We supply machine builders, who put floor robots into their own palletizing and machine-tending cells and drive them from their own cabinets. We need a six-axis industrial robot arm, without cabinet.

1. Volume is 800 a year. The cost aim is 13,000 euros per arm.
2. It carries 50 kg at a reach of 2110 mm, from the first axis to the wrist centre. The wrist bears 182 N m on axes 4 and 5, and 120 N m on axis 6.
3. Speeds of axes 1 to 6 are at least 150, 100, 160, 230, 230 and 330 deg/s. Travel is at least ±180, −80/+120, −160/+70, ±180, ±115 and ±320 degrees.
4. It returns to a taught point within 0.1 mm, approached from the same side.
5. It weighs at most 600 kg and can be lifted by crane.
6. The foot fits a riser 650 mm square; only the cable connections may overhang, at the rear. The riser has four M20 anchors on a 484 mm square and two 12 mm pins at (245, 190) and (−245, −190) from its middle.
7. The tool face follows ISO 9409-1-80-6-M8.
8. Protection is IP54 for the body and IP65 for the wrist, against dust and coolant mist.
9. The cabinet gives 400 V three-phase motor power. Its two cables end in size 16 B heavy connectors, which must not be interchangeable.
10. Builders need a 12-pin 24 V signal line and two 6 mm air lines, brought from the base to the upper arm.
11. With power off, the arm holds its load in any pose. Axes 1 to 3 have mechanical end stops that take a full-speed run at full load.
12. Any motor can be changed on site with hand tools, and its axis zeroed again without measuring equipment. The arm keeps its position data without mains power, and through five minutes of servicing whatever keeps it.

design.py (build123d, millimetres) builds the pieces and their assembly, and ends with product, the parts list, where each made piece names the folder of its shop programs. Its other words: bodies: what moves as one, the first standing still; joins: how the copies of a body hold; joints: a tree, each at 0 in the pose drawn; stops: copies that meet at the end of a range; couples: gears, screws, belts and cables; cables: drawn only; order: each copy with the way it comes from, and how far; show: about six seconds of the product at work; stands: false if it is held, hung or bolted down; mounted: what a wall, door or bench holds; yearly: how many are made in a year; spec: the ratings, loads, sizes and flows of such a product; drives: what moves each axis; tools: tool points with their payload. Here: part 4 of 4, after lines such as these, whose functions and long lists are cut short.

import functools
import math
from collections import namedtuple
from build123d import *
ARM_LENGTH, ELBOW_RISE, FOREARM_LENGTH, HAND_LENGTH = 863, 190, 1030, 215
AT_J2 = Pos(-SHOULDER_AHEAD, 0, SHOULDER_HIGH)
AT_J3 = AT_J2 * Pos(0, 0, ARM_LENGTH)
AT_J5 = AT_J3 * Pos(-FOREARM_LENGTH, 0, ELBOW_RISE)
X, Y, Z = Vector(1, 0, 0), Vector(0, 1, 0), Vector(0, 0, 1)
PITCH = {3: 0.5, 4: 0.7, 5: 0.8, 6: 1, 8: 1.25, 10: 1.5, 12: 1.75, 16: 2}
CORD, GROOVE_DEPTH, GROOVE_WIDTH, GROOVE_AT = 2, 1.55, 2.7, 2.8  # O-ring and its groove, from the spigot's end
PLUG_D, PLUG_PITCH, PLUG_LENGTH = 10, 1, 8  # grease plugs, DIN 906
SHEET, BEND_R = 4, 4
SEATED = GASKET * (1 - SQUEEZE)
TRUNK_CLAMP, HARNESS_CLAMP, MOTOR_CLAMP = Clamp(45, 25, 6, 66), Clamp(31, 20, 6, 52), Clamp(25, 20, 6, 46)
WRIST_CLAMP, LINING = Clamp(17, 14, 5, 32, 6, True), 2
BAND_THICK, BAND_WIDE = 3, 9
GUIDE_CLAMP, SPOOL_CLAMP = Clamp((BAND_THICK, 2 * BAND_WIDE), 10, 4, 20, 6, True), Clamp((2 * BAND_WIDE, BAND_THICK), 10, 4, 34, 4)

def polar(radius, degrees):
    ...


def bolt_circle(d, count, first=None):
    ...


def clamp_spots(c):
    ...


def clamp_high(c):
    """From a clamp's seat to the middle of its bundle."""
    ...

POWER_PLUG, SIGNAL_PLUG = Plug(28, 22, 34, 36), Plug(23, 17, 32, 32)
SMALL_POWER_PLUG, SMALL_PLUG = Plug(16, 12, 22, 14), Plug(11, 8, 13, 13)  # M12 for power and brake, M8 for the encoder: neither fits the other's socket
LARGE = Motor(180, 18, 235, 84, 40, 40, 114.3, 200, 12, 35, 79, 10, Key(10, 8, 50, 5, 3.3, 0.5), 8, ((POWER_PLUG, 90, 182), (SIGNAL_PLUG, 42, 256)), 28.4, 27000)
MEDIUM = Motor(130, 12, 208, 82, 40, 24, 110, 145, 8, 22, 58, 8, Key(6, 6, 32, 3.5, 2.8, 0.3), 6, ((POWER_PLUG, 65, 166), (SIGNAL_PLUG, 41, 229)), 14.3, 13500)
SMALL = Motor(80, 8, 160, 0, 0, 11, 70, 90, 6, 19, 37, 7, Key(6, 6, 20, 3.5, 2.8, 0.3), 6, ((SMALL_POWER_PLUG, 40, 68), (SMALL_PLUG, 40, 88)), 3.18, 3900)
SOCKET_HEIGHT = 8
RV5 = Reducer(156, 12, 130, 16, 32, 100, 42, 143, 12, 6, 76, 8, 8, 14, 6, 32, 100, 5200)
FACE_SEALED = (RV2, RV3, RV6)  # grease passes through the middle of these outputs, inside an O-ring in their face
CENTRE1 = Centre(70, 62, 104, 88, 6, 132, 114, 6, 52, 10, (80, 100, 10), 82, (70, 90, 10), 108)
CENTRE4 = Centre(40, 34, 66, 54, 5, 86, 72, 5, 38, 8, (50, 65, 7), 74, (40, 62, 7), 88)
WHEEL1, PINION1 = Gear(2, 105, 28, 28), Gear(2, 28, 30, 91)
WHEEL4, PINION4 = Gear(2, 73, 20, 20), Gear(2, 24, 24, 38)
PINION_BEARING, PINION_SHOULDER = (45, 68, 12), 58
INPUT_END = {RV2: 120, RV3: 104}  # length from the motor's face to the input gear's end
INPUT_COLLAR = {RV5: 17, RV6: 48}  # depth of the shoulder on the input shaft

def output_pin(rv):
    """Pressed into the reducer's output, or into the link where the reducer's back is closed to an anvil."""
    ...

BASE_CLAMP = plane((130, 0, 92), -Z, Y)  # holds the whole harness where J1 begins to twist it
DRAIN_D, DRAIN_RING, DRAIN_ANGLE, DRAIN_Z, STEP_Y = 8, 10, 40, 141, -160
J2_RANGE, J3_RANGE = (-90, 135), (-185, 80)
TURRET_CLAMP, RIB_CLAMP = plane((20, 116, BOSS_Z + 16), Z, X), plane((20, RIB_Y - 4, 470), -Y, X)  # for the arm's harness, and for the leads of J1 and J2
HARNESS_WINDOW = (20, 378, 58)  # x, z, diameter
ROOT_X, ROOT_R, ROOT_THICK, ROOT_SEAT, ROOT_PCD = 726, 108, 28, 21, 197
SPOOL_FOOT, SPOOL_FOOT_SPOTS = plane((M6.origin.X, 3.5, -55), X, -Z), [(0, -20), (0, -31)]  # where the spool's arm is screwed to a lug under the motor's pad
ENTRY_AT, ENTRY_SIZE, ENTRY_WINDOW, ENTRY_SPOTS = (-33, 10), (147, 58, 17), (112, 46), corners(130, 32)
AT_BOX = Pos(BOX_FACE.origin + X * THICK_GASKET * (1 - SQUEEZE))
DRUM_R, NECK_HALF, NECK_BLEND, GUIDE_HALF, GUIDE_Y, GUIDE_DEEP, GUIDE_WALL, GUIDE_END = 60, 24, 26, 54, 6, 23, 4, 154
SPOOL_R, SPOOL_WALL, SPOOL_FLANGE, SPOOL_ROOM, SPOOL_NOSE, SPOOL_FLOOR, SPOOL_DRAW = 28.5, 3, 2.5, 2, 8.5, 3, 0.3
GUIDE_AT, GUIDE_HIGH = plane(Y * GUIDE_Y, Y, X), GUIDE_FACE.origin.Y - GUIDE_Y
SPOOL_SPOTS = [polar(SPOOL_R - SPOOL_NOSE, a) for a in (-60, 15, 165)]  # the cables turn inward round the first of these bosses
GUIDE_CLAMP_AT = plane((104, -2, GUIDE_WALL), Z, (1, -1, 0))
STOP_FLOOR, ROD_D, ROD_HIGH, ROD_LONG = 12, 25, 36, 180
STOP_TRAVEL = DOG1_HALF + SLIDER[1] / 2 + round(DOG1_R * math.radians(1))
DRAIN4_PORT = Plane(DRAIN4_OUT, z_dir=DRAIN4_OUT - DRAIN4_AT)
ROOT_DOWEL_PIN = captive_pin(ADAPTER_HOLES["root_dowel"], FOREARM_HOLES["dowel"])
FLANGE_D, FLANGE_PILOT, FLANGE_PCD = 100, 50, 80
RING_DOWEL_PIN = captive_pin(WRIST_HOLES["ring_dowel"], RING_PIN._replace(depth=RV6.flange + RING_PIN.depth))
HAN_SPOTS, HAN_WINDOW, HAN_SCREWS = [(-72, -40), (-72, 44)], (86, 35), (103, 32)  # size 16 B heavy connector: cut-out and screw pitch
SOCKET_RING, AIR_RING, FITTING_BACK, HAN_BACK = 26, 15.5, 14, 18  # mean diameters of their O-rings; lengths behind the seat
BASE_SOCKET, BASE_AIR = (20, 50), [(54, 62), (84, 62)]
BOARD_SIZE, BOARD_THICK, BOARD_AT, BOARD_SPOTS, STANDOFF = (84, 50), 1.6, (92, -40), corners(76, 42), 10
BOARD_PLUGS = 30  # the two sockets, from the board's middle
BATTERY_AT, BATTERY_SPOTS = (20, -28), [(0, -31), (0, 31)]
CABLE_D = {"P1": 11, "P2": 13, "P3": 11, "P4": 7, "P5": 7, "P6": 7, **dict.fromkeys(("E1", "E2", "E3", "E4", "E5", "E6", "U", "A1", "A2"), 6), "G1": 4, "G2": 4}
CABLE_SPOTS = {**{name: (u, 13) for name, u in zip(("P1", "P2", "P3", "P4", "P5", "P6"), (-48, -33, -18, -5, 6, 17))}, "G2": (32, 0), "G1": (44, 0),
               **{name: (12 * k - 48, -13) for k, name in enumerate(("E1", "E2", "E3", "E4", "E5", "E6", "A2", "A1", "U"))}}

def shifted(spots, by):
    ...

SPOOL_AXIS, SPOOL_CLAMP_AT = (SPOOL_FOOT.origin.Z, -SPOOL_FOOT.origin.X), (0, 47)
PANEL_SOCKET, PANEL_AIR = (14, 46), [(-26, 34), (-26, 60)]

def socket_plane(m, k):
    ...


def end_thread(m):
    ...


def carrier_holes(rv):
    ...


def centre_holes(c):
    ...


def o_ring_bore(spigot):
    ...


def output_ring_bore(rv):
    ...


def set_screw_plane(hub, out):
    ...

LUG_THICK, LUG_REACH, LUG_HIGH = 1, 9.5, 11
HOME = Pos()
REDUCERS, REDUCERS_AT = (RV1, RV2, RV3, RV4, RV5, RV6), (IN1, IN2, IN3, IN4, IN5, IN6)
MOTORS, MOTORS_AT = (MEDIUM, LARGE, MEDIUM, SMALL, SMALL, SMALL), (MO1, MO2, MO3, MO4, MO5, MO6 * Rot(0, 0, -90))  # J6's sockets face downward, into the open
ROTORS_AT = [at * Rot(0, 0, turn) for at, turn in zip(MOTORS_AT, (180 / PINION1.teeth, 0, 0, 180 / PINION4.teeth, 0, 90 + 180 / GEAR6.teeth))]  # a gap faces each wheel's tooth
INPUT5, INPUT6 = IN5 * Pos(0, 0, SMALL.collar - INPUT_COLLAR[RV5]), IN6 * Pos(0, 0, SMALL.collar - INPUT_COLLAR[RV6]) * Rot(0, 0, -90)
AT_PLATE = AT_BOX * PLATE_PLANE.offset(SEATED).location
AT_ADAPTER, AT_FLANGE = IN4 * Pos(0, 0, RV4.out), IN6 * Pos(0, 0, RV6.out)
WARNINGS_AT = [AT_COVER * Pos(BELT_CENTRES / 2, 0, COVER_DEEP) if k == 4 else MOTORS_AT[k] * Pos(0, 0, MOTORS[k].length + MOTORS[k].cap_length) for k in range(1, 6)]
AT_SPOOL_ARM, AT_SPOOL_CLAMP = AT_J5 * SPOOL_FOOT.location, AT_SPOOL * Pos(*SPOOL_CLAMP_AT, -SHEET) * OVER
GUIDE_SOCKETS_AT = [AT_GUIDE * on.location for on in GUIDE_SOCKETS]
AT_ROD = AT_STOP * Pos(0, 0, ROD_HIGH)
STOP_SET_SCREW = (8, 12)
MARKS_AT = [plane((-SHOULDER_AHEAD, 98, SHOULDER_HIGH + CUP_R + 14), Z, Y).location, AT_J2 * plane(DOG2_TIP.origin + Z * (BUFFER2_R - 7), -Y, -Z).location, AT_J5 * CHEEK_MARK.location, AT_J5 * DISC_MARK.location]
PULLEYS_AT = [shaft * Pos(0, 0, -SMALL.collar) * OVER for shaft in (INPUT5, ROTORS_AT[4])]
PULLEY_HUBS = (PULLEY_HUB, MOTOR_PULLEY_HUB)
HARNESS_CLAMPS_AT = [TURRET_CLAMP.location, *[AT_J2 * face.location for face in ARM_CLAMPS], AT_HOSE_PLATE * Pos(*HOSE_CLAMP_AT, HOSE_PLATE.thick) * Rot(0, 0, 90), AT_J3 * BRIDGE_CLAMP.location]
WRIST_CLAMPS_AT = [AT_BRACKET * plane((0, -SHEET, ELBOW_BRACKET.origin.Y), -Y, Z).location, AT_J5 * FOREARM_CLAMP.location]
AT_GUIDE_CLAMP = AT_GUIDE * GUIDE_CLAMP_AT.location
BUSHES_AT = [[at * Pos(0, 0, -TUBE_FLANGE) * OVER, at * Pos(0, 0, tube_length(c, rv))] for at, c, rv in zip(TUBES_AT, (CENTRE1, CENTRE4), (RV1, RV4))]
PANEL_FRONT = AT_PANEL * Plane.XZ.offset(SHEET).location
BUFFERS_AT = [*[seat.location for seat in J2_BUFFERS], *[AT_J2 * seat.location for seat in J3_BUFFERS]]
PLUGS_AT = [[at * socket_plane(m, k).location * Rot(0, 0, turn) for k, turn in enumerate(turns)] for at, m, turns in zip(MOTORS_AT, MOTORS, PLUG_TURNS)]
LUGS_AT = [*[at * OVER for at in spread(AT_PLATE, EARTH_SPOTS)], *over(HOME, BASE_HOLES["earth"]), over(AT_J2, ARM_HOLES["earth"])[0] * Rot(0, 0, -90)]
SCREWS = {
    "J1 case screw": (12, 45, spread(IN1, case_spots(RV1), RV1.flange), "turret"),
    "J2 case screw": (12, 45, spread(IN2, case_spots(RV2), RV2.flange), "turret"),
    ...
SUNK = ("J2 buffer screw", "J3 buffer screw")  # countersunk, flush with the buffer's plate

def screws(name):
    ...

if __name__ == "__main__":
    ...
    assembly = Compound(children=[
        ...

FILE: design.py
        *screws("Hatch screw"),  # Hatch screw
        *screws("Earth stud"),  # Earth stud
        *screws("Base earth screw"),  # Base earth screw
        *screws("Arm earth screw"),  # Arm earth screw
        *screws("Standoff screw"),  # Standoff screw
        *screws("Board screw"),  # Board screw
    ])

# ---------------------------------------------------------------- the product
ORANGE, PALE, DARK = "#ffa236 paint", "#e9e9ec paint", "#58585c paint"
# The foundry delivers the iron links in grade 600-3 and the aluminium ones heat treated to T6; the materials' names say neither
# Buffers and stop rings are polyurethane rubber of 95 Shore A, which the material's name doesn't say
IRON, LIGHT_CAST, GEAR_STEEL, SHEET_STEEL = "ductile iron", "aluminium A356", "case-hardening steel 16MnCr5", "structural steel S355"
MADE = {
    "Base": ("cast iron", PALE), "Turret": (IRON, ORANGE), "Lower arm": (IRON, ORANGE), "Elbow housing": (LIGHT_CAST, ORANGE), "Forearm": (LIGHT_CAST, ORANGE),
    "Wrist body": (LIGHT_CAST, ORANGE), "Connector box": (LIGHT_CAST, PALE), "Cheek cover": (LIGHT_CAST, ORANGE), "Cable guide": (LIGHT_CAST, DARK),
    "J4 output flange": ("aluminium 7075-T6", ORANGE), "Tool flange": ("alloy steel 42CrMo4", "blackened steel"), "Wrist ring": ("aluminium 6061-T6", PALE),
    "J1 cable tube": ("steel C45", "bright steel"), "J4 cable tube": ("steel C45", "bright steel"),
    **{name: (GEAR_STEEL, "bright steel") for name in ("J1 wheel", "J4 wheel", "J1 pinion", "J4 pinion", "J6 gear")},
    "Connector plate": (SHEET_STEEL, PALE), "Battery hatch": (SHEET_STEEL, PALE), "Shoulder cover": ("aluminium 5052-H32", ORANGE), "Elbow cover": ("aluminium 5052-H32", ORANGE),
    "Zero pointer": ("stainless steel 304", "stainless steel"), "Zero block": ("stainless steel 304", "stainless steel"), "Hose plate": ("mild steel S235", DARK),
    "Harness bracket": (SHEET_STEEL, DARK), "User panel": (SHEET_STEEL, DARK), "Motor plate": ("mild steel S235", "zinc steel"), "Tension block": ("steel C45", "blackened steel"),
    "End washer": (SHEET_STEEL, "blackened steel"), "Buffer plate": (SHEET_STEEL, "blackened steel"), "Stop ring": ("rubber", "#4a4a4c rubber"), "Buffer": ("rubber", "#4a4a4c rubber"), "Battery board": ("FR4", "green plastic"),
    **{name: ("rubber NBR", "black rubber") for name in ("Box gasket", "Plate gasket", "Hatch gasket", "Cheek gasket")},
    "Stop bracket": (IRON, PALE), "Stop slider": ("steel C45", "blackened steel"), "Stop rod": ("alloy steel 42CrMo4", "blackened steel"),
    "Pressure ring": (SHEET_STEEL, "blackened steel"), "Zero plate": (SHEET_STEEL, "blackened steel"), "Cable spool": ("acetal (POM)", "#58585c plastic"), "Spool arm": (SHEET_STEEL, DARK)}
MOTOR_NAMES = {"Large": (LARGE, "AC servo motor, 180 frame, 400 V, 4.5 kW, 28.4 N m, to 3200 rpm, with shaft seal, 24 V brake of 44 N m and absolute encoder"),
               "Medium": (MEDIUM, "AC servo motor, 130 frame, 400 V, 3 kW, 14.3 N m, to 4000 rpm, with shaft seal, 24 V brake of 20 N m and absolute encoder"),
               "Small": (SMALL, "AC servo motor, 80 frame, 400 V, 1 kW, 3.18 N m, to 5000 rpm, with shaft seal, 24 V brake of 4 N m and absolute encoder")}
MOTOR_OF = [("Medium", 1), ("Large", 1), ("Medium", 2), ("Small", 1), ("Small", 2), ("Small", 3)]
# The reducers' sizes and ratings are estimates for units of these diameters, not those of a named catalogue type; their gearing is not drawn
REDUCER_NAMES = ["hollow cycloidal reducer, 318 across, 34.86 to 1, 1960 N m, with centre gear", "cycloidal reducer, 300 across, 153 to 1, 3720 N m, with input gear",
                 "cycloidal reducer, 222 across, 121 to 1, 1600 N m, with input gear", "hollow cycloidal reducer, 222 across, 32.54 to 1, 490 N m, tilting moment 1760 N m, with centre gear",
                 "sealed strain wave reducer, 156 across, with input shaft, 100 to 1, 268 N m", "cycloidal reducer, 124 across, with input shaft, 57 to 1, 167 N m"]
LINKS = ["base", "turret", "lower arm", "elbow", "forearm", "wrist", "flange"]
CASE_ON, OUTPUT_ON = ["turret", "turret", "elbow", "elbow", "forearm", "wrist"], ["base", "lower arm", "lower arm", "forearm", "wrist", "flange"]
INPUT_ON = ["J1 centre gear", "J2 rotor", "J3 rotor", "J4 centre gear", "J5 input", "J6 input"]
KEY_OF = {"J1 rotor": "Medium key-1", "J2 rotor": "Large key-1", "J3 rotor": "Medium key-2", "J4 rotor": "Small key-1", "J5 rotor": "Small key-2", "J6 rotor": "Small key-3",
          "J5 input": "Small key-4", "J6 input": "Small key-5"}
PLUGS_OF = [[f"Power plug-{k}", f"Encoder plug-{k}"] for k in (1, 2, 3)] + [[f"Small power plug-{k}", f"Small plug-{k}"] for k in (1, 2, 3, 4)]  # the last pair sits on the guide
MOTOR_RING_OF = ["Medium motor O-ring-1", "Large motor O-ring-1", "Medium motor O-ring-2", "Small motor O-ring-1", "Small motor O-ring-2", "Small motor O-ring-3"]


def xyz(v):
    return [round(c, 4) for c in v]


def normal(at):
    return Plane(at).z_dir


def each(name, *numbers):
    return [f"{name}-{k}" for k in numbers or range(1, len(SCREWS[name][2]) + 1)]


def first(*names):
    return [f"{name}-1" for name in names]


def thread(male, d, pitch, on, length):
    return {"male": male, "d": d, "pitch": pitch, "from": xyz(on.origin), "to": xyz(on.origin + on.z_dir * length)}


def tapped(h):
    return [thread(False, h.d, PITCH[h.d], Plane(h.plane.location * Pos(*spot)), -h.depth) for spot in h.spots]


def bought(name, material, finish, grams, threads=()):
    return {"bought": name, "material": material, "finish": finish, "grams": round(grams, 1), **({"threads": list(threads)} if threads else {})}


def bought_pin(pin):
    return bought(f"diamond locating pin {pin.d}, hardened and ground, press-fit shank {pin.shank} long, head {pin.head} long", "alloy steel", "bright steel", pin.d ** 2 * (0.0061 * pin.shank + 0.0037 * pin.head))


def clamp_fixing(c):
    return ("two captive nuts" if c.tapped else "for two screws") + f" M{c.screw}"


def clamp_threads(c):
    return [thread(False, c.screw, PITCH[c.screw], Plane.XY.shift_origin((*spot, 0)), c.foot) for spot in clamp_spots(c) if c.tapped]


def motor_parts(k):
    size, number = MOTOR_OF[k]
    return [f"{size} motor {part}-{number}" for part in ("housing", "stator", "brake", "encoder", "rotor")]


def reducer_parts(k):
    return [*first(*[f"J{k + 1} reducer {part}" for part in ("case", "output", "input")]), *each(f"J{k + 1} main bearing", 1, 2)]


pieces = {name: {"folder": name.lower().replace(" ", "_"), "material": material, "finish": finish} for name, (material, finish) in MADE.items()}
pieces |= {name: {"bought": f"ISO{10642 if name in SUNK else 4762} M{d}x{length}", "finish": "blackened steel"} for name, (d, length, *_) in SCREWS.items()}
for size, (m, name) in MOTOR_NAMES.items():
    sockets = [thread(True, plug.thread, 1, socket_plane(m, k), SOCKET_HEIGHT) for k, (plug, *_) in enumerate(m.sockets)]
    pieces |= {f"{size} motor housing": bought(name, "aluminium", DARK, 0.26 * m.grams, sockets), f"{size} motor stator": bought(name, "electrical steel", "copper", 0.38 * m.grams),
               f"{size} motor brake": bought(name, "steel", "zinc steel", 0.13 * m.grams), f"{size} motor encoder": bought(name, "plastic", "green plastic", 0.01 * m.grams),
               f"{size} motor rotor": bought(name, "alloy steel", "bright steel", 0.22 * m.grams, tapped(end_thread(m))),
               f"{size} key": bought("parallel key DIN6885 A {} x {} x {}, steel C45".format(*m.key), "steel C45", "bright steel", math.prod(m.key[:3]) * 0.0075),
               f"{size} motor O-ring": {"bought": f"ORING {o_ring_bore(m.spigot):g}x{CORD}", "material": "rubber NBR"}}
for k, (rv, name) in enumerate(zip(REDUCERS, REDUCER_NAMES), 1):
    holes = {1: centre_holes(CENTRE1), 4: centre_holes(CENTRE4), 5: end_thread(SMALL), 6: end_thread(SMALL)}.get(k)
    pieces |= {f"J{k} reducer case": bought(name, "alloy steel", "grey steel", 0.38 * rv.grams), f"J{k} main bearing": bought(name, "bearing steel", "bright steel", 0.02 * rv.grams),
               f"J{k} reducer output": bought(name, "alloy steel", "blackened steel", 0.54 * rv.grams, tapped(carrier_holes(rv))),
               f"J{k} reducer input": bought(name, "alloy steel", "bright steel", 0.04 * rv.grams, tapped(holes) if holes else ()),
               f"J{k} dowel": bought_pin(output_pin(rv))}
    pieces |= {f"J{k} {part} O-ring": {"bought": f"ORING {d:g}x{CORD}", "material": "rubber NBR"} for part, d in (("case", o_ring_bore(rv.body)), ("output", output_ring_bore(rv))) if (k, part) != (5, "output")}
for k, c, grams in ((1, CENTRE1, 150), (4, CENTRE4, 52)):
    pieces |= {f"J{k} centre bearing {part}": bought("thin section bearing {} x {} x {}, radial, clearance C3".format(*c.bearing), "bearing steel", "bright steel", grams / 2) for part in ("outer", "inner")}
    pieces |= {f"J{k} tube seal": bought("rotary shaft seal {} x {} x {}, type A, nbr".format(*c.seal), "rubber NBR", "black rubber", 0.8 * c.tube),
               f"J{k} tube bush": bought(f"slit push-in edge protection bush for a {c.tube_bore} mm bore", "acetal (POM)", "black plastic", 0.18 * c.tube_bore),
               f"J{k} tube O-ring": {"bought": f"ORING {o_ring_bore(c.tube):g}x{CORD}", "material": "rubber NBR"}}
pieces |= {name: bought(what, "aluminium", DARK, grams, [thread(False, plug.thread, 1, Plane.XY, SOCKET_HEIGHT + 1)]) for name, plug, what, grams in (
    ("Power plug", POWER_PLUG, "keyed elbow plug, 6 pins, 630 V 30 A", 130), ("Encoder plug", SIGNAL_PLUG, "keyed elbow plug, 10 pins, 60 V 3 A", 70),
    ("Small power plug", SMALL_POWER_PLUG, "keyed elbow plug M12, M-coded, 5 pins and earth, 630 V 8 A", 24), ("Small plug", SMALL_PLUG, "keyed elbow plug M8, 8 pins, 30 V 1.5 A", 10))}
pieces |= {name: bought(what, "aluminium", DARK, grams, [thread(True, plug.thread, 1, Plane.XY.offset(-GUIDE_WALL), GUIDE_WALL + SOCKET_HEIGHT)]) for name, plug, what, grams in (
    ("Guide power socket", SMALL_POWER_PLUG, "keyed screw-in panel socket M12, M-coded, 5 pins and earth, 630 V 8 A, on a high-flex flat cable", 14),
    ("Guide encoder socket", SMALL_PLUG, "keyed screw-in panel socket M8, 8 pins, 30 V 1.5 A, on a shielded high-flex flat cable", 7))}
pieces |= {name: bought(f"rubber-lined saddle clamp {c.bore} x {c.wide}, " + clamp_fixing(c), "mild steel S235", DARK, 0.09 * c.bore * c.wide, clamp_threads(c))
           for name, c in (("Trunk clamp", TRUNK_CLAMP), ("Motor clamp", MOTOR_CLAMP), ("Harness clamp", HARNESS_CLAMP), ("Wrist clamp", WRIST_CLAMP))}
pieces |= {name: bought("rubber-lined flat cable clamp, slot {} x {}, ".format(*c.bore) + clamp_fixing(c), "PA6", "black plastic", 4, clamp_threads(c)) for name, c in (("Guide clamp", GUIDE_CLAMP), ("Spool clamp", SPOOL_CLAMP))}
pieces |= {f"Pinion bearing {part}": bought("deep groove ball bearing 61909, {} x {} x {}, open, clearance C3".format(*PINION_BEARING), "bearing steel", "bright steel", 65) for part in ("outer", "inner")}
pieces |= {name: bought(f"timing pulley HTD 5M, 30 teeth, 15 mm belt, bore 19, keyway, {what}", "aluminium", "aluminium", grams, [thread(False, 5, 0.8, set_screw_plane(hub, 0), 9.5)])
           for name, hub, what, grams in zip(("Pulley", "Motor pulley"), PULLEY_HUBS, ("two flanges", "one flange, long hub"), (85, 105))}
pieces |= {
    "Pulley set screw": {"bought": "ISO4026 M5x8"}, "Stop set screw": {"bought": "ISO4026 M{}x{}".format(*STOP_SET_SCREW)},
    "Ring dowel": bought_pin(RING_DOWEL_PIN),
    "Motor plate O-ring": bought("O-ring of 111 bore and 2 cord, nbr, laid in a rectangular groove", "rubber NBR", "black rubber", 1.4),
    "Timing belt": bought("timing belt round-tooth 5 mm, 15 wide, endless, 550 long, 110 teeth, reinforced, rated 340 N", "rubber", "black rubber", 28) | {"flexible": True},
    "Warning plate": bought("self-adhesive warning plate 40 x 40 x 1, aluminium, printed to set the prop first", "aluminium", "#f2c400 paint", 4.3),
    "Grease plug": bought("taper screw plug DIN906 M10x1, steel, hexagon socket 5", "mild steel S235", "zinc steel", 4, [thread(True, PLUG_D, PLUG_PITCH, Plane.XY, -PLUG_LENGTH)]),
    "Heavy connector": bought("heavy connector, size 16 B, keyed, coding A, bulkhead housing with modular pin insert, 500 V 35 A", "aluminium", "#c9cacd paint", 260),
    "Encoder connector": bought("heavy connector, size 16 B, keyed, coding B, bulkhead housing with socket insert of 72 poles, 250 V 10 A", "aluminium", "#c9cacd paint", 260),
    "Cable entry": bought("split cable entry frame, size 24 B, with slit grommets, strain relief, seal and M5 inserts, IP54", "PA6", "black plastic", 130,
                          [thread(False, 5, PITCH[5], Plane.XY.shift_origin((*spot, 0)), ENTRY_SIZE[2]) for spot in ENTRY_SPOTS]),
    "Drain O-ring": {"bought": f"ORING {DRAIN_RING}x{CORD}", "material": "rubber NBR"},
    "Forearm dowel": bought_pin(ROOT_DOWEL_PIN), "Forearm washer": {"bought": "ISO7089 M8", "finish": "blackened steel"},  # hardness class 300 HV
    "User socket": bought("keyed panel socket, 12 pins, 60 V 3 A, snap-in", "PA6", "white plastic", 25), "Air fitting": bought("push-in bulkhead fitting for 6 mm hose, snap-in", "acetal (POM)", "#d8c520 plastic", 8),
    "Connector seal": bought("flange gasket for heavy connector size 16 B, nbr, 1.5 thick", "rubber NBR", "black rubber", 3),
    **{name: {"bought": f"ORING {mean - CORD:g}x{CORD}", "material": "rubber NBR"} for name, mean in (("Socket O-ring", SOCKET_RING), ("Fitting O-ring", AIR_RING))},
    "Earth lug": bought("angled ring terminal M5, 4 mm2, serrated", "copper", "bright steel", 2), "Earth nut": {"bought": "ISO4032 M5"},
    "Battery pack": bought("lithium battery pack 3.6 V 5.4 Ah, primary, with protection and two leads with an in-line plug", "ABS", "black plastic", 50),
    "Standoff": bought("hexagon standoff M3 x 10", "brass", "brass", 1.6, [thread(False, 3, 0.5, Plane.XY, STANDOFF)])}

bodies = {
    "base": [], "J1 stop": first("Stop slider"),
    "turret": [*first("Turret", "Zero pointer", "Zero plate", "Harness clamp", "Motor clamp", "J1 centre bearing outer", "Pinion bearing outer", "J1 tube seal"), *each("Buffer", 1, 2), *each("Buffer plate", 1, 2), *each("Grease plug", 1, 2, 3, 4)],
    "lower arm": [*first("Lower arm", "Shoulder cover", "Elbow cover"), "Zero plate-2", "Earth lug-5", *each("Buffer", 3, 4), *each("Buffer plate", 3, 4), *each("Harness clamp", 2, 3), *each("Grease plug", 5, 6)],
    "elbow": [*first("Elbow housing", "Hose plate", "User panel", "Harness bracket", "Wrist clamp", "J4 centre bearing outer", "J4 tube seal"), *each("Harness clamp", 4, 5), "User socket-2", "Socket O-ring-2", *each("Fitting O-ring", 3, 4), *each("Air fitting", 3, 4), *each("Grease plug", 7, 10)],
    "forearm": [*first("Forearm", "J4 output flange", "J4 cable tube", "J4 tube O-ring", "Cheek cover", "Cheek gasket", "Cable guide", "Motor plate", "Motor plate O-ring", "Tension block", "Timing belt", "Guide clamp", "Forearm dowel"),
                *first("Guide power socket", "Guide encoder socket"), *PLUGS_OF[6], "Zero plate-3", "Drain O-ring-2", "Grease plug-8", "Wrist clamp-2", *each("J4 tube bush", 1, 2), *each("Forearm washer", *range(1, 13))],
    "wrist": [*first("Wrist body", "Wrist ring", "Ring dowel", "Pressure ring", "Cable spool", "Spool arm", "Spool clamp"), "Zero plate-4", "Grease plug-9"], "flange": ["Tool flange-1", "Grease plug-11"],
    "J1 centre gear": first("J1 wheel", "J1 centre bearing inner"), "J4 centre gear": first("J4 wheel", "J4 centre bearing inner"),
    "J1 rotor": first("J1 pinion", "Pinion bearing inner", "End washer"), "J2 rotor": [], "J3 rotor": [], "J4 rotor": ["J4 pinion-1", "End washer-2"],
    "J5 rotor": ["Motor pulley-1", "Pulley set screw-2"], "J5 input": first("Pulley", "Pulley set screw"), "J6 rotor": ["J6 gear-1", "End washer-3"], "J6 input": ["J6 gear-2", "End washer-4"]}
for name, (*_, body) in SCREWS.items():
    bodies[body] += each(name)
for body, key in KEY_OF.items():
    bodies[body].append(key)
for k in range(6):
    (*fixed, rotor), (case, output, driven, *bearings), j = motor_parts(k), reducer_parts(k), f"J{k + 1}"
    bodies[CASE_ON[k]] += [*fixed, *PLUGS_OF[k], case, *bearings, MOTOR_RING_OF[k], f"{j} case O-ring-1", *([f"Warning plate-{k}"] if k else [])]
    bodies[OUTPUT_ON[k]] += [output, f"{j} dowel-1", *([f"{j} output O-ring-1"] if k != 4 else [])]
    bodies[INPUT_ON[k]].append(driven)
    bodies[f"{j} rotor"].append(rotor)

joins = [[f"J{k} dowel-1", seat, "press"] for k, seat in enumerate(first(*[f"J{k} reducer output" for k in range(1, 5)], "Wrist body", "Tool flange"), 1)]

for k, housing in ((1, "Turret-1"), (4, "Elbow housing-1")):
    joins += [[f"J{k} tube seal-1", housing, "press"], [f"J{k} centre bearing inner-1", f"J{k} reducer input-1", "press"], *[[bush, f"J{k} cable tube-1", "press"] for bush in each(f"J{k} tube bush", 1, 2)]]
joins += [[f"Buffer-{k}", f"Buffer plate-{k}", "glue"] for k in range(1, 5)]
joins += [[f"Warning plate-{k}", "Cheek cover-1" if k == 4 else motor_parts(k)[0], "glue"] for k in range(1, 6)]
joins += [[f"Zero plate-{k}", link, "glue"] for k, link in enumerate(first("Turret", "Lower arm", "Forearm", "Wrist body"), 1)]
joins += [[*pair, "press"] for pair in (first("Forearm dowel", "J4 output flange"), first("Ring dowel", "Wrist body"), first("Pinion bearing inner", "J1 pinion"), *[(ring, "Stop rod-1") for ring in each("Stop ring", 1, 2)])]
joins += [[fitting, sheet, "snap"] for sheet, fittings in (("Connector plate-1", ["User socket-1", *each("Air fitting", 1, 2)]), ("User panel-1", ["User socket-2", *each("Air fitting", 3, 4)])) for fitting in fittings]


def hinge(name, on, moves, at, axis, span=None):
    return {"name": name, "type": "hinge", "on": on, "moves": moves, "at": xyz(at.position), "axis": xyz(axis), **({"range": list(span)} if span else {})}


AXES = [(Z, (-180, 180), 172), (-Y, J2_RANGE, 119), (-Y, J3_RANGE, 186), (-X, (-200, 200), 255), (-Y, (-130, 130), 254), (-X, (-360, 360), 366)]  # direction, range, degrees a second
FIRST_STAGE = [WHEEL1.teeth / PINION1.teeth, 1, 1, WHEEL4.teeth / PINION4.teeth, 1, 1]
EFFICIENCY, BELT_EFFICIENCY, OVERLOAD = 0.78, 0.97, 2.5
joints, couples, drives = [], [], []
for k, (axis, span, speed) in enumerate(AXES):
    j, rv, (case, output, driven, *_) = f"J{k + 1}", REDUCERS[k], reducer_parts(k)
    joints += [hinge(j, LINKS[k], LINKS[k + 1], REDUCERS_AT[k], axis, span), hinge(f"{j} rotor", CASE_ON[k], f"{j} rotor", MOTORS_AT[k], axis)]
    if INPUT_ON[k] != f"{j} rotor":
        joints.append(hinge(INPUT_ON[k], CASE_ON[k], INPUT_ON[k], REDUCERS_AT[k], axis))
    couples.append({"follows": INPUT_ON[k], "drive": j, "ratio": rv.ratio * (-1, 1, -1, 1, -1, 1)[k], "between": [driven, output], "unit": True})
    rated = MOTORS[k].torque * FIRST_STAGE[k] * rv.ratio * EFFICIENCY * (BELT_EFFICIENCY if rv is RV5 else 1)
    drives.append({"joint": j, "by": [motor_parts(k)[1], motor_parts(k)[4]], "rated": round(rated), "peak": round(OVERLOAD * rated), "speed": speed, "brake": True})
# The slider floats: the turret's dog meets it 8 degrees before either end of J1, and takes it along
joints.append({"name": "J1 stop", "type": "slide", "on": "base", "moves": "J1 stop", "at": xyz(AT_ROD.position), "axis": xyz(Y), "range": [-STOP_TRAVEL, STOP_TRAVEL]})
stops = [{"joint": "J1 stop", "at": way * STOP_TRAVEL, "between": ["Stop slider-1", ring]} for way, ring in zip((1, -1), each("Stop ring", 1, 2))]
couples += [{"follows": "J1 rotor", "drive": "J1 centre gear", "ratio": -FIRST_STAGE[0], "between": first("J1 pinion", "J1 wheel")},
            {"follows": "J4 rotor", "drive": "J4 centre gear", "ratio": -FIRST_STAGE[3], "between": first("J4 pinion", "J4 wheel")},
            {"follows": "J5 rotor", "drive": "J5 input", "between": first("Motor pulley", "Pulley"), "belt": "Timing belt-1"},
            {"follows": "J6 rotor", "drive": "J6 input", "ratio": -1, "between": each("J6 gear", 1, 2)}]


# ---------------------------------------------------------------- order of assembly
def put(names, way=None, travel=0):
    return {"put": [names] if isinstance(names, str) else names, **({"from": xyz(way), "travel": travel} if way else {})}


def group(name, *steps):
    return {"group": name, "steps": list(steps)}


def driven_in(name, *numbers):
    _, length, places, _ = SCREWS[name]
    return put(each(name, *numbers), normal(places[numbers[0] - 1 if numbers else 0]), length + 2)


def stretched_on(name):
    return {"put": [name], "in_place": "opened"}


def keyed(body, shaft):
    return put(KEY_OF[body], Plane(shaft).x_dir, 12)


def gear_on(shaft, gear, washer, screw):
    return [put(gear, -normal(shaft), 60), put(f"End washer-{washer}", -normal(shaft), 40), driven_in(screw)]


def motor_group(k, *more):
    return group(f"J{k + 1} motor", put(motor_parts(k)), stretched_on(MOTOR_RING_OF[k]), keyed(f"J{k + 1} rotor", ROTORS_AT[k]), *more)


def plugged(k):
    further = [xyz(Z * -60), xyz(Y * -200)] if k == 3 else []  # J4's plugs come in between the elbow's two motors
    return [{"put": [plug], "path": [xyz(normal(at) * (SOCKET_HEIGHT + 2)), *further]} for plug, at in zip(PLUGS_OF[k], [*PLUGS_AT, GUIDE_SOCKETS_AT][k])]


def motor_on(k):
    return [put(f"@J{k + 1} motor", normal(MOTORS_AT[k]), INPUT_END.get(REDUCERS[k], MOTORS[k].shaft_length) + (50 if k == 0 else 10)), driven_in(f"J{k + 1} motor screw")]


def reducer_in(k, *more):
    j, out = f"J{k + 1}", normal(REDUCERS_AT[k])
    rings = [stretched_on(f"{j} {part} O-ring-1") for part in ("case", "output") if f"{j} {part} O-ring" in pieces]
    parts = reducer_parts(k)
    if REDUCERS[k] in FACE_SEALED:
        rings[1] = put(f"{j} output O-ring-1", out, 5)
    if REDUCERS[k] in INPUT_END:  # its input gear comes loose, and goes on the motor
        parts.remove(f"{j} reducer input-1")
    dowel = [] if REDUCERS[k] in INPUT_COLLAR else [put(f"{j} dowel-1", out, 20)]
    return [group(f"{j} reducer", put(parts), *rings, *dowel, *more), put(f"@{j} reducer", out, 180)]


def input_on(k):
    return [put(f"J{k + 1} reducer input-1", -normal(MOTORS_AT[k]), MOTORS[k].shaft_length), driven_in(f"J{k + 1} input screw")]


def hollow_drive(k):
    """The bearing is pressed on the centre gear by its inner ring, on the bench; its outer ring then slides into the link."""
    j, out = f"J{k + 1}", normal(REDUCERS_AT[k])
    bearing = put(first(f"{j} centre bearing outer", f"{j} centre bearing inner"), -out, 30)
    return [put(f"{j} tube seal-1", out, 200), *reducer_in(k, put(f"{j} wheel-1", -out, 50), driven_in(f"{j} wheel screw"), bearing), driven_in(f"{j} case screw")]


def tube_in(k):
    j, (near, far) = f"J{k + 1}", BUSHES_AT[k > 0]
    return [group(f"{j} tube", put(f"{j} cable tube-1"), stretched_on(f"{j} tube O-ring-1")), put(f"@{j} tube", normal(REDUCERS_AT[k]), 230), driven_in(f"{j} tube screw"),
            put(f"{j} tube bush-1", normal(near), 16), put(f"{j} tube bush-2", normal(far), 16) if k else {"put": [f"{j} tube bush-2"], "path": [xyz(Z * 70), xyz(X * 260)]}]


def clamp_on(clamp, at, screw, *numbers):
    return [put(clamp, normal(at), 10), driven_in(screw, *numbers)]


def fittings_in(k, way):
    return [put([f"Socket O-ring-{k}", *each("Fitting O-ring", 2 * k - 1, 2 * k)], way, 5), put([f"User socket-{k}", *each("Air fitting", 2 * k - 1, 2 * k)], way, 20)]


def buffer_on(k, screw, *numbers):
    way = normal(BUFFERS_AT[k - 1])
    return [group(f"buffer {k}", put(f"Buffer plate-{k}"), put(f"Buffer-{k}", way, 10)), put(f"@buffer {k}", way, 25), driven_in(screw, *numbers)]


def marked(k):
    return put(f"Zero plate-{k}", normal(MARKS_AT[k - 1]), 5)


OUTWARD, SERVICE_REACH = normal(AT_PLATE), 180  # the connector plate comes this far off the box with every lead connected
order = [
    put("Base-1"), put("Earth lug-4", -Z, 15), driven_in("Base earth screw"), put("Zero block-1", Z, 10), driven_in("Zero block screw"),
    group("J1 stop", put("Stop bracket-1"), put(["Stop slider-1", *each("Stop ring", 1, 2)], Z, 55), put("Stop rod-1", Y, ROD_LONG + 5), put("Stop set screw-1", Z, 15)), put("@J1 stop", Z, 20), driven_in("Stop screw"),
    group("turret", put("Turret-1"), marked(1), *hollow_drive(0), put("Zero pointer-1", -X, 10), driven_in("Pointer screw"), *buffer_on(1, "J2 buffer screw", 1, 2), *buffer_on(2, "J2 buffer screw", 3, 4)),
    put("Drain O-ring-1", Z, 10), put("Grease plug-12", -Y, 12), put("@turret", Z, 60), driven_in("J1 output screw"), *tube_in(0),
    *clamp_on("Trunk clamp-1", BASE_CLAMP.location, "Trunk clamp screw"), *clamp_on("Harness clamp-1", HARNESS_CLAMPS_AT[0], "Turret clamp screw", 1, 2), *clamp_on("Motor clamp-1", RIB_CLAMP.location, "Turret clamp screw", 3, 4),
    group("J1 pinion", put("J1 pinion-1"), put(first("Pinion bearing outer", "Pinion bearing inner"), Z, PINION_SHOULDER + 2)),
    motor_group(0, *gear_on(ROTORS_AT[0], "@J1 pinion", 1, "J1 pinion screw")), *motor_on(0),
    *reducer_in(1), driven_in("J2 case screw"), put(each("Grease plug", 1, 2), Z, 12), put(each("Grease plug", 3, 4), -Y, 12), motor_group(1, *input_on(1)), *motor_on(1),
    group("lower arm", put("Lower arm-1"), marked(2), put("Earth lug-5", Y, 10), driven_in("Arm earth screw"), *buffer_on(3, "J3 buffer screw", 1, 2), *buffer_on(4, "J3 buffer screw", 3, 4)),
    put("@lower arm", Y, 120), driven_in("J2 output screw"),
    group("elbow", put("Elbow housing-1"), *reducer_in(2), driven_in("J3 case screw"), motor_group(2, *input_on(2)), *motor_on(2), put("Harness bracket-1", -Y, 20), driven_in("Elbow bracket screw", 1, 2),
          *hollow_drive(3), motor_group(3, *gear_on(ROTORS_AT[3], "J4 pinion-1", 2, "J4 pinion screw")), *motor_on(3), put("Grease plug-7", Z, 12), put("Grease plug-10", -Z, 12),
          put("Drain O-ring-2", -X, 5), put("J4 output flange-1", -X, 30), driven_in("J4 output screw"), put("Grease plug-8", normal(AT_ADAPTER * DRAIN4_PORT.location), 12), put("Forearm dowel-1", -X, 20), *tube_in(3),
          put("User panel-1", -Y, 20), driven_in("Elbow bracket screw", 3, 4), *fittings_in(2, -X)),
    put("@elbow", -Y, 80), driven_in("J3 output screw"), put(each("Grease plug", 5, 6), Y, 12), put(first("Shoulder cover", "Elbow cover"), Y, 60), driven_in("Arm cover screw"),
    group("forearm", put("Forearm-1"), marked(3), *reducer_in(4, keyed("J5 input", INPUT5), put("Pulley-1", Y, 40), put("Pulley set screw-1", Plane(PULLEYS_AT[0]).y_dir, 12)), driven_in("J5 case screw"),
          group("wrist", put("Wrist body-1"), marked(4), put("J5 dowel-1", Y, 20), put("Ring dowel-1", -X, 20), *reducer_in(5, keyed("J6 input", INPUT6), *gear_on(INPUT6, "J6 gear-2", 4, "J6 input screw")), put("Wrist ring-1", -X, 30), driven_in("J6 case screw"),
                group("flange", put("Tool flange-1"), put("J6 dowel-1", X, 20)), put("@flange", -X, 30), driven_in("J6 output screw"), put("Grease plug-9", Z, 12), put("Grease plug-11", -X, 16)),
          put("@wrist", -Y, 60), put("Pressure ring-1", -Y, 20), driven_in("J5 output screw"),
          motor_group(5, *gear_on(ROTORS_AT[5], "J6 gear-1", 3, "J6 pinion screw")), put("@J6 motor", X, 53), put(each("J6 motor screw"), X, SMALL.length + 20),
          group("cassette", put("Cable guide-1"), put(first("Guide power socket", "Guide encoder socket"), Y, 30), *clamp_on("Guide clamp-1", AT_GUIDE_CLAMP, "Guide clamp screw"),
                put("Cable spool-1", Y, 40), put("Spool arm-1", -Y, 20), driven_in("Spool screw"), *clamp_on("Spool clamp-1", AT_SPOOL_CLAMP, "Spool clamp screw")),
          put("@cassette", -Z, 170), driven_in("Guide screw"), driven_in("Spool arm screw"), *plugged(5),
          motor_group(4, put("Motor plate-1", Y, 45), driven_in("J5 motor screw"), put("Motor plate O-ring-1", -Y, 5), put("Motor pulley-1", Y, 40), put("Pulley set screw-2", Plane(PULLEYS_AT[1]).y_dir, 12)),
          {"put": ["@J5 motor"], "path": [xyz(Y * 12), xyz(X * -4), xyz(Y * 190)]},  # a little forward of its place while its sockets pass the well
          group("tensioner", put("Tension block-1"), driven_in("Tension screw")), put("@tensioner", Y, 30), driven_in("Tension block screw"),
          {"put": ["Timing belt-1"], "in_place": "wound"},  # with the motor forward in its slots, the belt is hung in the flanged pulley and slid onto the open one
          driven_in("Motor plate screw"),
          put("Cheek gasket-1", Y, 40), put("Cheek cover-1", Y, 40), driven_in("Cheek cover screw")),
    put("@forearm", -X, 30),
    *[{"put": each(name, *half), "path": [xyz(X * -62), xyz(Y * 80 * way)]} for name in ("Forearm washer", "Forearm screw") for half, way in (((1, 2, 3, 10, 11, 12), 1), (range(4, 10), -1))],
    put("Hose plate-1", Z, 20), driven_in("Hose plate screw"),
    *clamp_on("Harness clamp-2", HARNESS_CLAMPS_AT[1], "Arm clamp screw", 1, 2), *clamp_on("Harness clamp-3", HARNESS_CLAMPS_AT[2], "Arm clamp screw", 3, 4),
    *clamp_on("Harness clamp-4", HARNESS_CLAMPS_AT[3], "Hose clamp screw"), *clamp_on("Harness clamp-5", HARNESS_CLAMPS_AT[4], "Bridge clamp screw"), *clamp_on("Wrist clamp-1", WRIST_CLAMPS_AT[0], "Wrist clamp screw"),
    {"put": ["Wrist clamp-2"], "path": [xyz(Z * 44), xyz(X * -68), xyz(Y * -140)]}, driven_in("Forearm clamp screw"),  # through the forearm's mouth
    *[step for k in (0, 1, 2, 3, 4, 6) for step in plugged(k)],  # the harness is in, and its plugs go on
    group("box", put("Connector box-1"), put("Cable entry-1", -X, 10), driven_in("Entry screw")),
    put("Box gasket-1", X, 10), put("@box", X, 40), driven_in("Box screw"), put("Plate gasket-1", OUTWARD, 10),
    group("connector plate", put("Connector plate-1"), put(each("Connector seal", 1, 2), OUTWARD, 5), put(first("Heavy connector", "Encoder connector"), OUTWARD, 25), driven_in("Connector screw"), *fittings_in(1, OUTWARD),
          put(each("Standoff", 1, 2, 3, 4), -OUTWARD, 12), driven_in("Standoff screw"), put("Battery board-1", -OUTWARD, 10), driven_in("Board screw"),
          driven_in("Earth stud"), put(each("Earth lug", 1, 2, 3), -OUTWARD, 12), put(each("Earth nut", 1, 2, 3), -OUTWARD, 12)),
    put("@connector plate", OUTWARD, SERVICE_REACH), driven_in("Plate screw"),
    group("battery", put("Battery hatch-1"), put("Battery pack-1", -OUTWARD, 10), driven_in("Battery screw")), put("Hatch gasket-1", OUTWARD, 10), put("@battery", OUTWARD, 30), driven_in("Hatch screw"),
    *[put(f"Warning plate-{k}", normal(at), 5) for k, at in enumerate(WARNINGS_AT, 1)]]

# ---------------------------------------------------------------- harness
# Supply rails, all from the cabinet but the encoder backup:
#   motor power, 3 x 400 V from six servo drives, at Heavy connector-1; peak 30 A for J2 (4 mm2), 22 A for J1 and J3 (2.5 mm2), 8 A for J4 to J6 (1 mm2)
#   brakes, 24 V 6 A from the safety board, at Heavy connector-1: one pair in each motor's power cable, beside its earth core
#   encoders and thermistors, 5 V 1.5 A from the drives, at Encoder connector-1: one shielded cable to each motor's encoder socket
#   customer's signals, 24 V 3 A, and two air hoses, 6 bar: from the connector plate to the elbow's panel
#   encoder backup, 3.6 V 1 mA from the battery pack, through the battery board's fuse, diode and six resistors to Encoder connector-1; its 1 F capacitor bridges nine minutes
#   earth, at Heavy connector-1: to a stud of the plate, and from two more to the base and the lower arm, one lead to a lug; every other link through its motor's flange and earth core
# The cabinet fuses each rail. The harness is made up and tested with its plugs on: they pass the tubes and the turret's window one at a time, and the entry frame,
# the tubes' bushes and the clamps all open. A clamp holds it on each side of every joint. Its J6 leads end at the guide, whose flat cables go on to the motor.
# The cabinet's two-channel stop circuit removes the drives' torque and the 24 V, so that all six brakes fall in.
# Places in the bundle that climbs the arm, 31 across; in the trunk, 45 across, the leads of J1 and J2 lie beside it
LANES = {"P3": (-2.5, 0), "G2": (5.5, 0), **dict(zip(("P4", "E4", "U", "A1", "A2", "E6", "P6", "E5", "P5", "E3"), bolt_circle(24, 10, 0))), "P1": (-17.6, 11.4), "P2": (-22, 0), "E1": (-16.3, -9), "E2": (-12.2, -14)}
MOTOR_LANES = {"P1": (6.5, 0), "P2": (-6, 0), "E1": (1.5, 8.8), "E2": (1.5, -8.8)}
WRIST_LANES = {"P5": (3.5, -3.5), "E5": (-3.5, -3.5), "P6": (-3.5, 3.5), "E6": (3.5, 3.5)}
TRUNK_Y, TRUNK_BEND = (TRUNK_CLAMP.bore - HARNESS_CLAMP.bore) / 2, 52


def station(body, point, way, at=HOME):
    return body, (at * Pos(point)).position, Vector(way).normalized()


def through_clamp(body, at, c, way, aside=(0, 0, 0)):
    """The stations at both faces of a clamp, which is passed roughly along `way`."""
    along = Plane(at).y_dir * math.copysign(1, Plane(at).y_dir.dot(Vector(way)))
    return [(body, (at * Pos(0, 0, clamp_high(c))).position + Vector(aside) + along * c.wide / 2 * end, along) for end in (-1, 1)]


def into_plug(body, plug, at):
    return station(body, (plug.reach, 0, plug.height), -Plane(at).x_dir, at)


def plug_end(k, n):
    return into_plug(CASE_ON[k], MOTORS[k].sockets[n][0], PLUGS_AT[k][n])


def lane(route, u, v, across_route):
    """The stations of one cable in a bundle, at (u, v) from the bundle's middle."""
    stations, before = [], route[0][2]
    for body, point, way in route:
        across_route, before = across_route - (before + way) * (across_route.dot(way) / (1 + before.dot(way))), way
        stations.append((body, point + across_route * u + way.cross(across_route) * v, way))
    return stations


def on_elbow(point, way):
    return station("elbow", point, way, AT_J3)


def on_forearm(point, way):
    return station("forearm", point, way, AT_J5)


def on_wrist(point, way):
    return station("wrist", point, way, AT_J5)


TRUNK_Z = BASE_CLAMP.origin.Z - clamp_high(TRUNK_CLAMP)
TRUNK = [*through_clamp("base", BASE_CLAMP.location, TRUNK_CLAMP, -X, Y * TRUNK_Y), station("base", (TRUNK_BEND, TRUNK_Y, TRUNK_Z), -X), station("base", (0, TRUNK_Y, TRUNK_Z + TRUNK_BEND), Z),
         station("turret", (0, TRUNK_Y, 330), Z)]
# Between their clamps the loops hang free, outside the arm, in bows so wide that they bend on over 3.5 of their sleeve's diameters throughout their joints' ranges
J2_LOOP = [station("turret", (53, 256, 334), (0.35, 0.85, -0.35)), station("turret", (70, 430, 295), (-0.35, 0.95, 0.1)), station("turret", (-85, 520, 407), (-0.7, -0.3, 0.65)),
           station("lower arm", (13, 384, 32), (-0.2, -0.55, 0.8), AT_J2)]
J3_LOOP = [station("lower arm", (-36, 328, -45), (-0.7, 0.25, 0.65), AT_J3), on_elbow((-200, 365, -25), (-1, 0.1, -0.15)), on_elbow((-390, 348, -25), (-1, -0.35, 0.35)),
           on_elbow((-495, 235, 125), (-0.05, -0.6, 0.8)), on_elbow((-405, 108, 300), (0.8, -0.45, 0.45))]
ARCH = [on_elbow((-190, 82, 326), X), on_elbow((-110, 80, 288), (0.75, 0, -0.66))]
SPANS, SLEEVE_D = [J2_LOOP, [], J3_LOOP, ARCH, []], 33
CLAMPED = [through_clamp(body, at, HARNESS_CLAMP, way) for body, at, way in zip(("turret", "lower arm", "lower arm", "elbow", "elbow"), HARNESS_CLAMPS_AT, (Y, Z, Z, X, X))]
ARM_WAY = [station("turret", (14, 56, HARNESS_WINDOW[1] - 4), (0.25, 1, 0)), *[stop for clamp, span in zip(CLAMPED, SPANS) for stop in (*clamp, *span)]]
WRIST_WAY = [on_elbow((52, 35, 150), (0, -1, 0.4)), on_elbow((5, 0, 186), (-1, -0.15, 0.2)), *through_clamp("elbow", WRIST_CLAMPS_AT[0], WRIST_CLAMP, -X), on_forearm((ROOT_X - 10, 0, 0), -X),
             *through_clamp("forearm", WRIST_CLAMPS_AT[1], WRIST_CLAMP, -X)]


def behind_j3(u, y):
    return [on_elbow((92, 20 + u, 60), (0.2, -0.7, -1)), on_elbow((40, y + 30, -95), (-1, -0.45, -0.45))]


def to_panel(spot, drop):
    end = PANEL_FRONT * Pos(*spot, -FITTING_BACK)
    return [on_elbow((42, 36, 128 - drop), (-0.2, -1, -0.4)), on_elbow((-60, -50, 120 - drop), (-0.7, -1, 0)), on_elbow((-120, -135, 124 - drop), (-0.7, -1, 0.2)), station("elbow", (0, 0, 0), -X, end)]


def to_guide(n, y, z, x):
    """Under the J5 motor to a plug on the guide."""
    return [on_forearm((250, y + 6, z), (-1, -0.12, 0)), on_forearm((x, y, z), -X), into_plug("forearm", SMALL.sockets[n][0], GUIDE_SOCKETS_AT[n])]


# At J5's zero the flat cables make three turns. They have length for 170 degrees either way before they lie tight on the spool or against the drum's wall
COIL_OUTER, COIL_QUARTERS = 48, 12


def flat_cable(n, from_socket):
    """From its socket through the guide's clamp and neck, round the spool and into it, and down the arm, under its clamp, to the motor."""
    y, inner = GUIDE_Y + GUIDE_WALL + (n + 0.5) * BAND_WIDE, SPOOL_R + BAND_THICK / 2
    x, flat_y = (n - 0.5) * BAND_WIDE, SPOOL_FOOT.origin.Y - SHEET - BAND_THICK / 2
    clamp, along = GUIDE_AT.from_local_coords(GUIDE_CLAMP_AT.origin), Vector(-1, 0, 1).normalized()
    stations = [on_forearm((u, y, v), way) for u, v, way in from_socket]
    stations += [on_forearm(Vector(clamp.X, y, clamp.Z) + along * end * GUIDE_CLAMP.wide / 2, along) for end in (-1, 1)]
    stations += [on_forearm((u, y, v), way) for u, v, way in ((72, 16, -X), (42, 27, (-0.66, 0, 0.75)))]
    for k in range(COIL_QUARTERS + 1):
        a = 90 * k + (90 if k < COIL_QUARTERS else 60)
        (u, v), (du, dv) = polar(COIL_OUTER + (inner - COIL_OUTER) * k / COIL_QUARTERS, a), polar(1, a + 90)
        stations.append((on_forearm if k < COIL_QUARTERS / 2 else on_wrist)((u, y, v), (du, 0, dv)))
    down = [(0, y, -SPOOL_SPOTS[0][1]), (x, flat_y, -24), (x, flat_y, -SPOOL_CLAMP_AT[1] - SPOOL_CLAMP.wide / 2)]
    return [*stations, *[on_wrist(point, -Z) for point in down], on_wrist((1.5 * x, flat_y - 10, 0.5 * n - 62), (x / 20, -1, 0.1 * n)), plug_end(5, n)]


FLAT_CABLES = [flat_cable(0, [(133, -39, (-1, 0, 0.15)), (111, -22, Z)]), flat_cable(1, [(119, -19, (-0.4, 0, 1))])]
BRANCHES = {
    "P1": [station("turret", (90, 5, 545), (1, -0.6, 0)), station("turret", (200, -100, 544), (0.2, -1, 0)), plug_end(0, 0)],
    "E1": [station("turret", (80, 0, 595), (1, -0.6, 0.3)), station("turret", (175, -90, 607), (0.2, -1, 0)), plug_end(0, 1)],
    "P2": [station("turret", (12, 4, 526), -Y), station("turret", (-15, -56, 465), (-0.5, -0.25, -0.85)), plug_end(1, 0)],
    "E2": [station("turret", (18, 15, 545), -Y), station("turret", (-25, -65, 505), (-0.6, -0.7, -0.4)), station("turret", (-100, -170, 458), (-0.8, -0.6, 0)), plug_end(1, 1)],
    "P3": [*behind_j3(7, -114), on_elbow((-40, -114, -104), (-1, -0.1, 0)), plug_end(2, 0)], "E3": [*behind_j3(-9, -177), on_elbow((-44, -177, -90), -X), plug_end(2, 1)],
    "P4": [on_elbow((25, 45, 140), (-0.3, -1, -0.3)), on_elbow((-50, -25, 138), (-1, -0.4, 0)), plug_end(3, 0)], "E4": [on_elbow((35, 35, 138), (-0.2, -1, -0.3)), on_elbow((-30, -36, 142), (-1, -0.4, 0)), plug_end(3, 1)],
    "P5": [on_forearm((292, 14, -43), (-1, 0.55, 0)), plug_end(4, 0)], "E5": [plug_end(4, 1)], "P6": to_guide(0, -16, -50, 170), "E6": to_guide(1, -7, -52, 148),
    "U": to_panel(PANEL_SOCKET, 0), "A1": to_panel(PANEL_AIR[0], 9), "A2": to_panel(PANEL_AIR[1], 18)}


def inside_plate(spot, depth, way=-1):
    return station("base", (*spot, -depth), OUTWARD * way, AT_PLATE)


def in_entry(name):
    return [station("base", (x, *shifted([CABLE_SPOTS[name]], ENTRY_AT)[0]), -X, AT_BOX) for x in (0, -ENTRY_SIZE[2])]


def service_loop(start, name):
    """From a terminal on the plate round an arc in the box to the entry frame."""
    level, centre, radius, angles = LOOPS[name]
    turn, entry = math.copysign(90, angles[-1] - angles[0]), in_entry(name)
    arc = [station("base", (level, *shifted([polar(radius, a)], centre)[0]), (0, *polar(1, a + turn)), AT_BOX) for a in angles]

    def turned_in(end, toward, way):
        depth = abs((toward.X - end[1].X) / end[2].X)
        foot = end[1] + end[2] * way * depth
        aim = Vector(0, (toward.Y - foot.Y) / (2 if name[0] == "P" else 1), toward.Z - foot.Z).normalized()  # the power leads fan out steeply
        return "base", foot + aim * min(depth, 42), aim * way

    return [start, turned_in(start, arc[0][1], 1), *arc, turned_in(entry[0], arc[-1][1], -1), *entry]


def on_lug(body, k, way):
    return station(body, (LUG_REACH, 0, LUG_HIGH), normal(LUGS_AT[k]) * way, LUGS_AT[k])


def cable(d, finish, stations):
    return {"d": d, "finish": finish, "through": [[body, xyz(point), xyz(way)] for body, point, way in stations]}


# Every lead lies in the box in a service loop, in layers and one inside the other: its layer's distance from the box's back, the arc's centre, radius and angles
LOOPS = {**{f"P{k}": (40, (50, 0), r, (-90, 0, 90)) for k, r in enumerate((74, 61, 48, 38, 31, 24), 1)},
         **{f"E{k + 1}": (21 + 6 * (k % 2), (40, 0), 72 - 7 * (k // 2), (90, 0, -90)) for k in range(6)},
         **{name: (49, (78, -16), r, (30, -45, -120)) for name, r in (("U", 38), ("A1", 45), ("A2", 52))}, "G1": (62, (60, 0), 18, (-90, 0, 90)), "G2": (62, (60, 0), 24, (-90, 0, 90))}
PINS = {"P": [(-30, -8), (-18, -1), (-3, 5), (10, 9), (21, 10), (32, 10)], "E": [(u, v) for v in (10, 3, -4) for u in (-34, -26)]}
cables, AT_PINS = [cable(BAND_THICK, "black rubber", stations) for stations in FLAT_CABLES], HAN_BACK - SHEET - SEATED
for name, branch in BRANCHES.items():
    kind, axis = name[0], int(name[1:] or 1) - 1
    start = inside_plate(shifted(PINS[kind], HAN_SPOTS[kind == "E"])[axis], AT_PINS) if kind in PINS else inside_plate(BASE_SOCKET if kind == "U" else BASE_AIR[axis], FITTING_BACK - SHEET)
    if name in MOTOR_LANES:
        way = [*lane(TRUNK, *LANES[name], Y), *lane(through_clamp("turret", RIB_CLAMP.location, MOTOR_CLAMP, Z), *MOTOR_LANES[name], X)]
    else:
        way = [*lane([*TRUNK, *ARM_WAY], *LANES[name], Y), *(lane(WRIST_WAY[::-1], *WRIST_LANES[name], Y)[::-1] if name in WRIST_LANES else [])]
    cables.append(cable(CABLE_D[name], "blue plastic" if kind == "A" else "black rubber", [*service_loop(start, name), *way, *branch]))
BATTERY_LOOP = [(22, -50, -Z), (56, -70, Y), (88, -54, Z)]  # the hatch comes clear of the box with its battery still plugged in
cables += [cable(2, f"{colour} plastic", [inside_plate(shifted([(0, v)], BATTERY_AT)[0], 18 - SHEET - SEATED), *[station("base", (u, w, v - 32), way, AT_PLATE) for u, w, way in BATTERY_LOOP],
                                          inside_plate(shifted([(-BOARD_PLUGS, v)], BOARD_AT)[0], STANDOFF + BOARD_THICK, 1)])
           for colour, v in (("red", 0), ("black", 2.5))]  # on pins 1 and 2 of a socket of 2.5 pitch
cables += [cable(4, "grey plastic", [inside_plate(shifted([(BOARD_PLUGS, 0)], BOARD_AT)[0], STANDOFF + BOARD_THICK), *[station("base", point, way, AT_PLATE) for point, way in (((122, -22, -26), Z), ((90, 32, -20), -Y), ((-24, 34, -27), -Y))],
                                     inside_plate(shifted([(32, -10)], HAN_SPOTS[1])[0], AT_PINS, 1)]),
           cable(CABLE_D["G1"], "green plastic", [inside_plate(shifted([(-35, 10)], HAN_SPOTS[0])[0], AT_PINS), station("base", (-101, -14, -30), (0, 0.4, 1), AT_PLATE), on_lug("base", 0, -1)]),
           cable(CABLE_D["G1"], "green plastic", [*service_loop(on_lug("base", 2, 1), "G1"), station("base", (130, 56, 82), -X), on_lug("base", 3, -1)]),
           cable(CABLE_D["G2"], "green plastic", [*service_loop(on_lug("base", 1, 1), "G2"), *lane([*TRUNK, ARM_WAY[0], *CLAMPED[0], *J2_LOOP, *CLAMPED[1]], *LANES["G2"], Y), station("lower arm", (30, 362, 222), (1, 0.5, -0.2), AT_J2),
                                                  on_lug("lower arm", 4, -1)])]
cables += [cable(SLEEVE_D, "white plastic", [CLAMPED[k][1], *span, CLAMPED[k + 1][0]]) for k, span in enumerate(SPANS) if span]  # a zip-up sleeve guards each free span

product = {
    "name": "Six-axis industrial robot arm, 50 kg, 2110 mm", "yearly": 800,
    "pieces": pieces, "bodies": bodies, "joins": joins, "joints": joints, "stops": stops, "couples": couples, "drives": drives, "cables": cables, "order": order,
    "tools": [{"on": "Tool flange-1", "at": xyz((AT_J5 * Pos(-HAND_LENGTH, 0, 0)).position), "payload_kg": 50}],
    "show": [{"move": {"J1": 50, "J2": 45, "J3": 10, "J5": 35}, "seconds": 1.3},
             {"move": {"J6": 180}, "seconds": 0.7},
             {"move": {"J1": -70, "J2": -15, "J3": -20, "J4": 90, "J5": -70}, "seconds": 1.6},
             {"move": {"J2": 30, "J3": -15, "J4": 0, "J5": 75, "J6": -180}, "seconds": 1.2},
             {"move": {"J1": 0, "J2": 0, "J3": 0, "J5": 0, "J6": 0}, "seconds": 1.2}],
    "stands": False, "mounted": ["Base-1"],
    # IP54 is the body's rating and the wrist's is IP65; the base's dome and the forearm's tube hold only sheathed cables, and are open
    "spec": {"grams": 522000, "volts": 400, "ip": 54, "mates": [["Tool flange-1", f"PCD {FLANGE_PCD}"]],
             "loads": [{"on": "Tool flange-1", "newtons": 490, "way": [0, 0, -1]}, *[{"joint": j, "newton_metres": most} for j, most in (("J4", 182), ("J5", 182), ("J6", 120))]]},
}
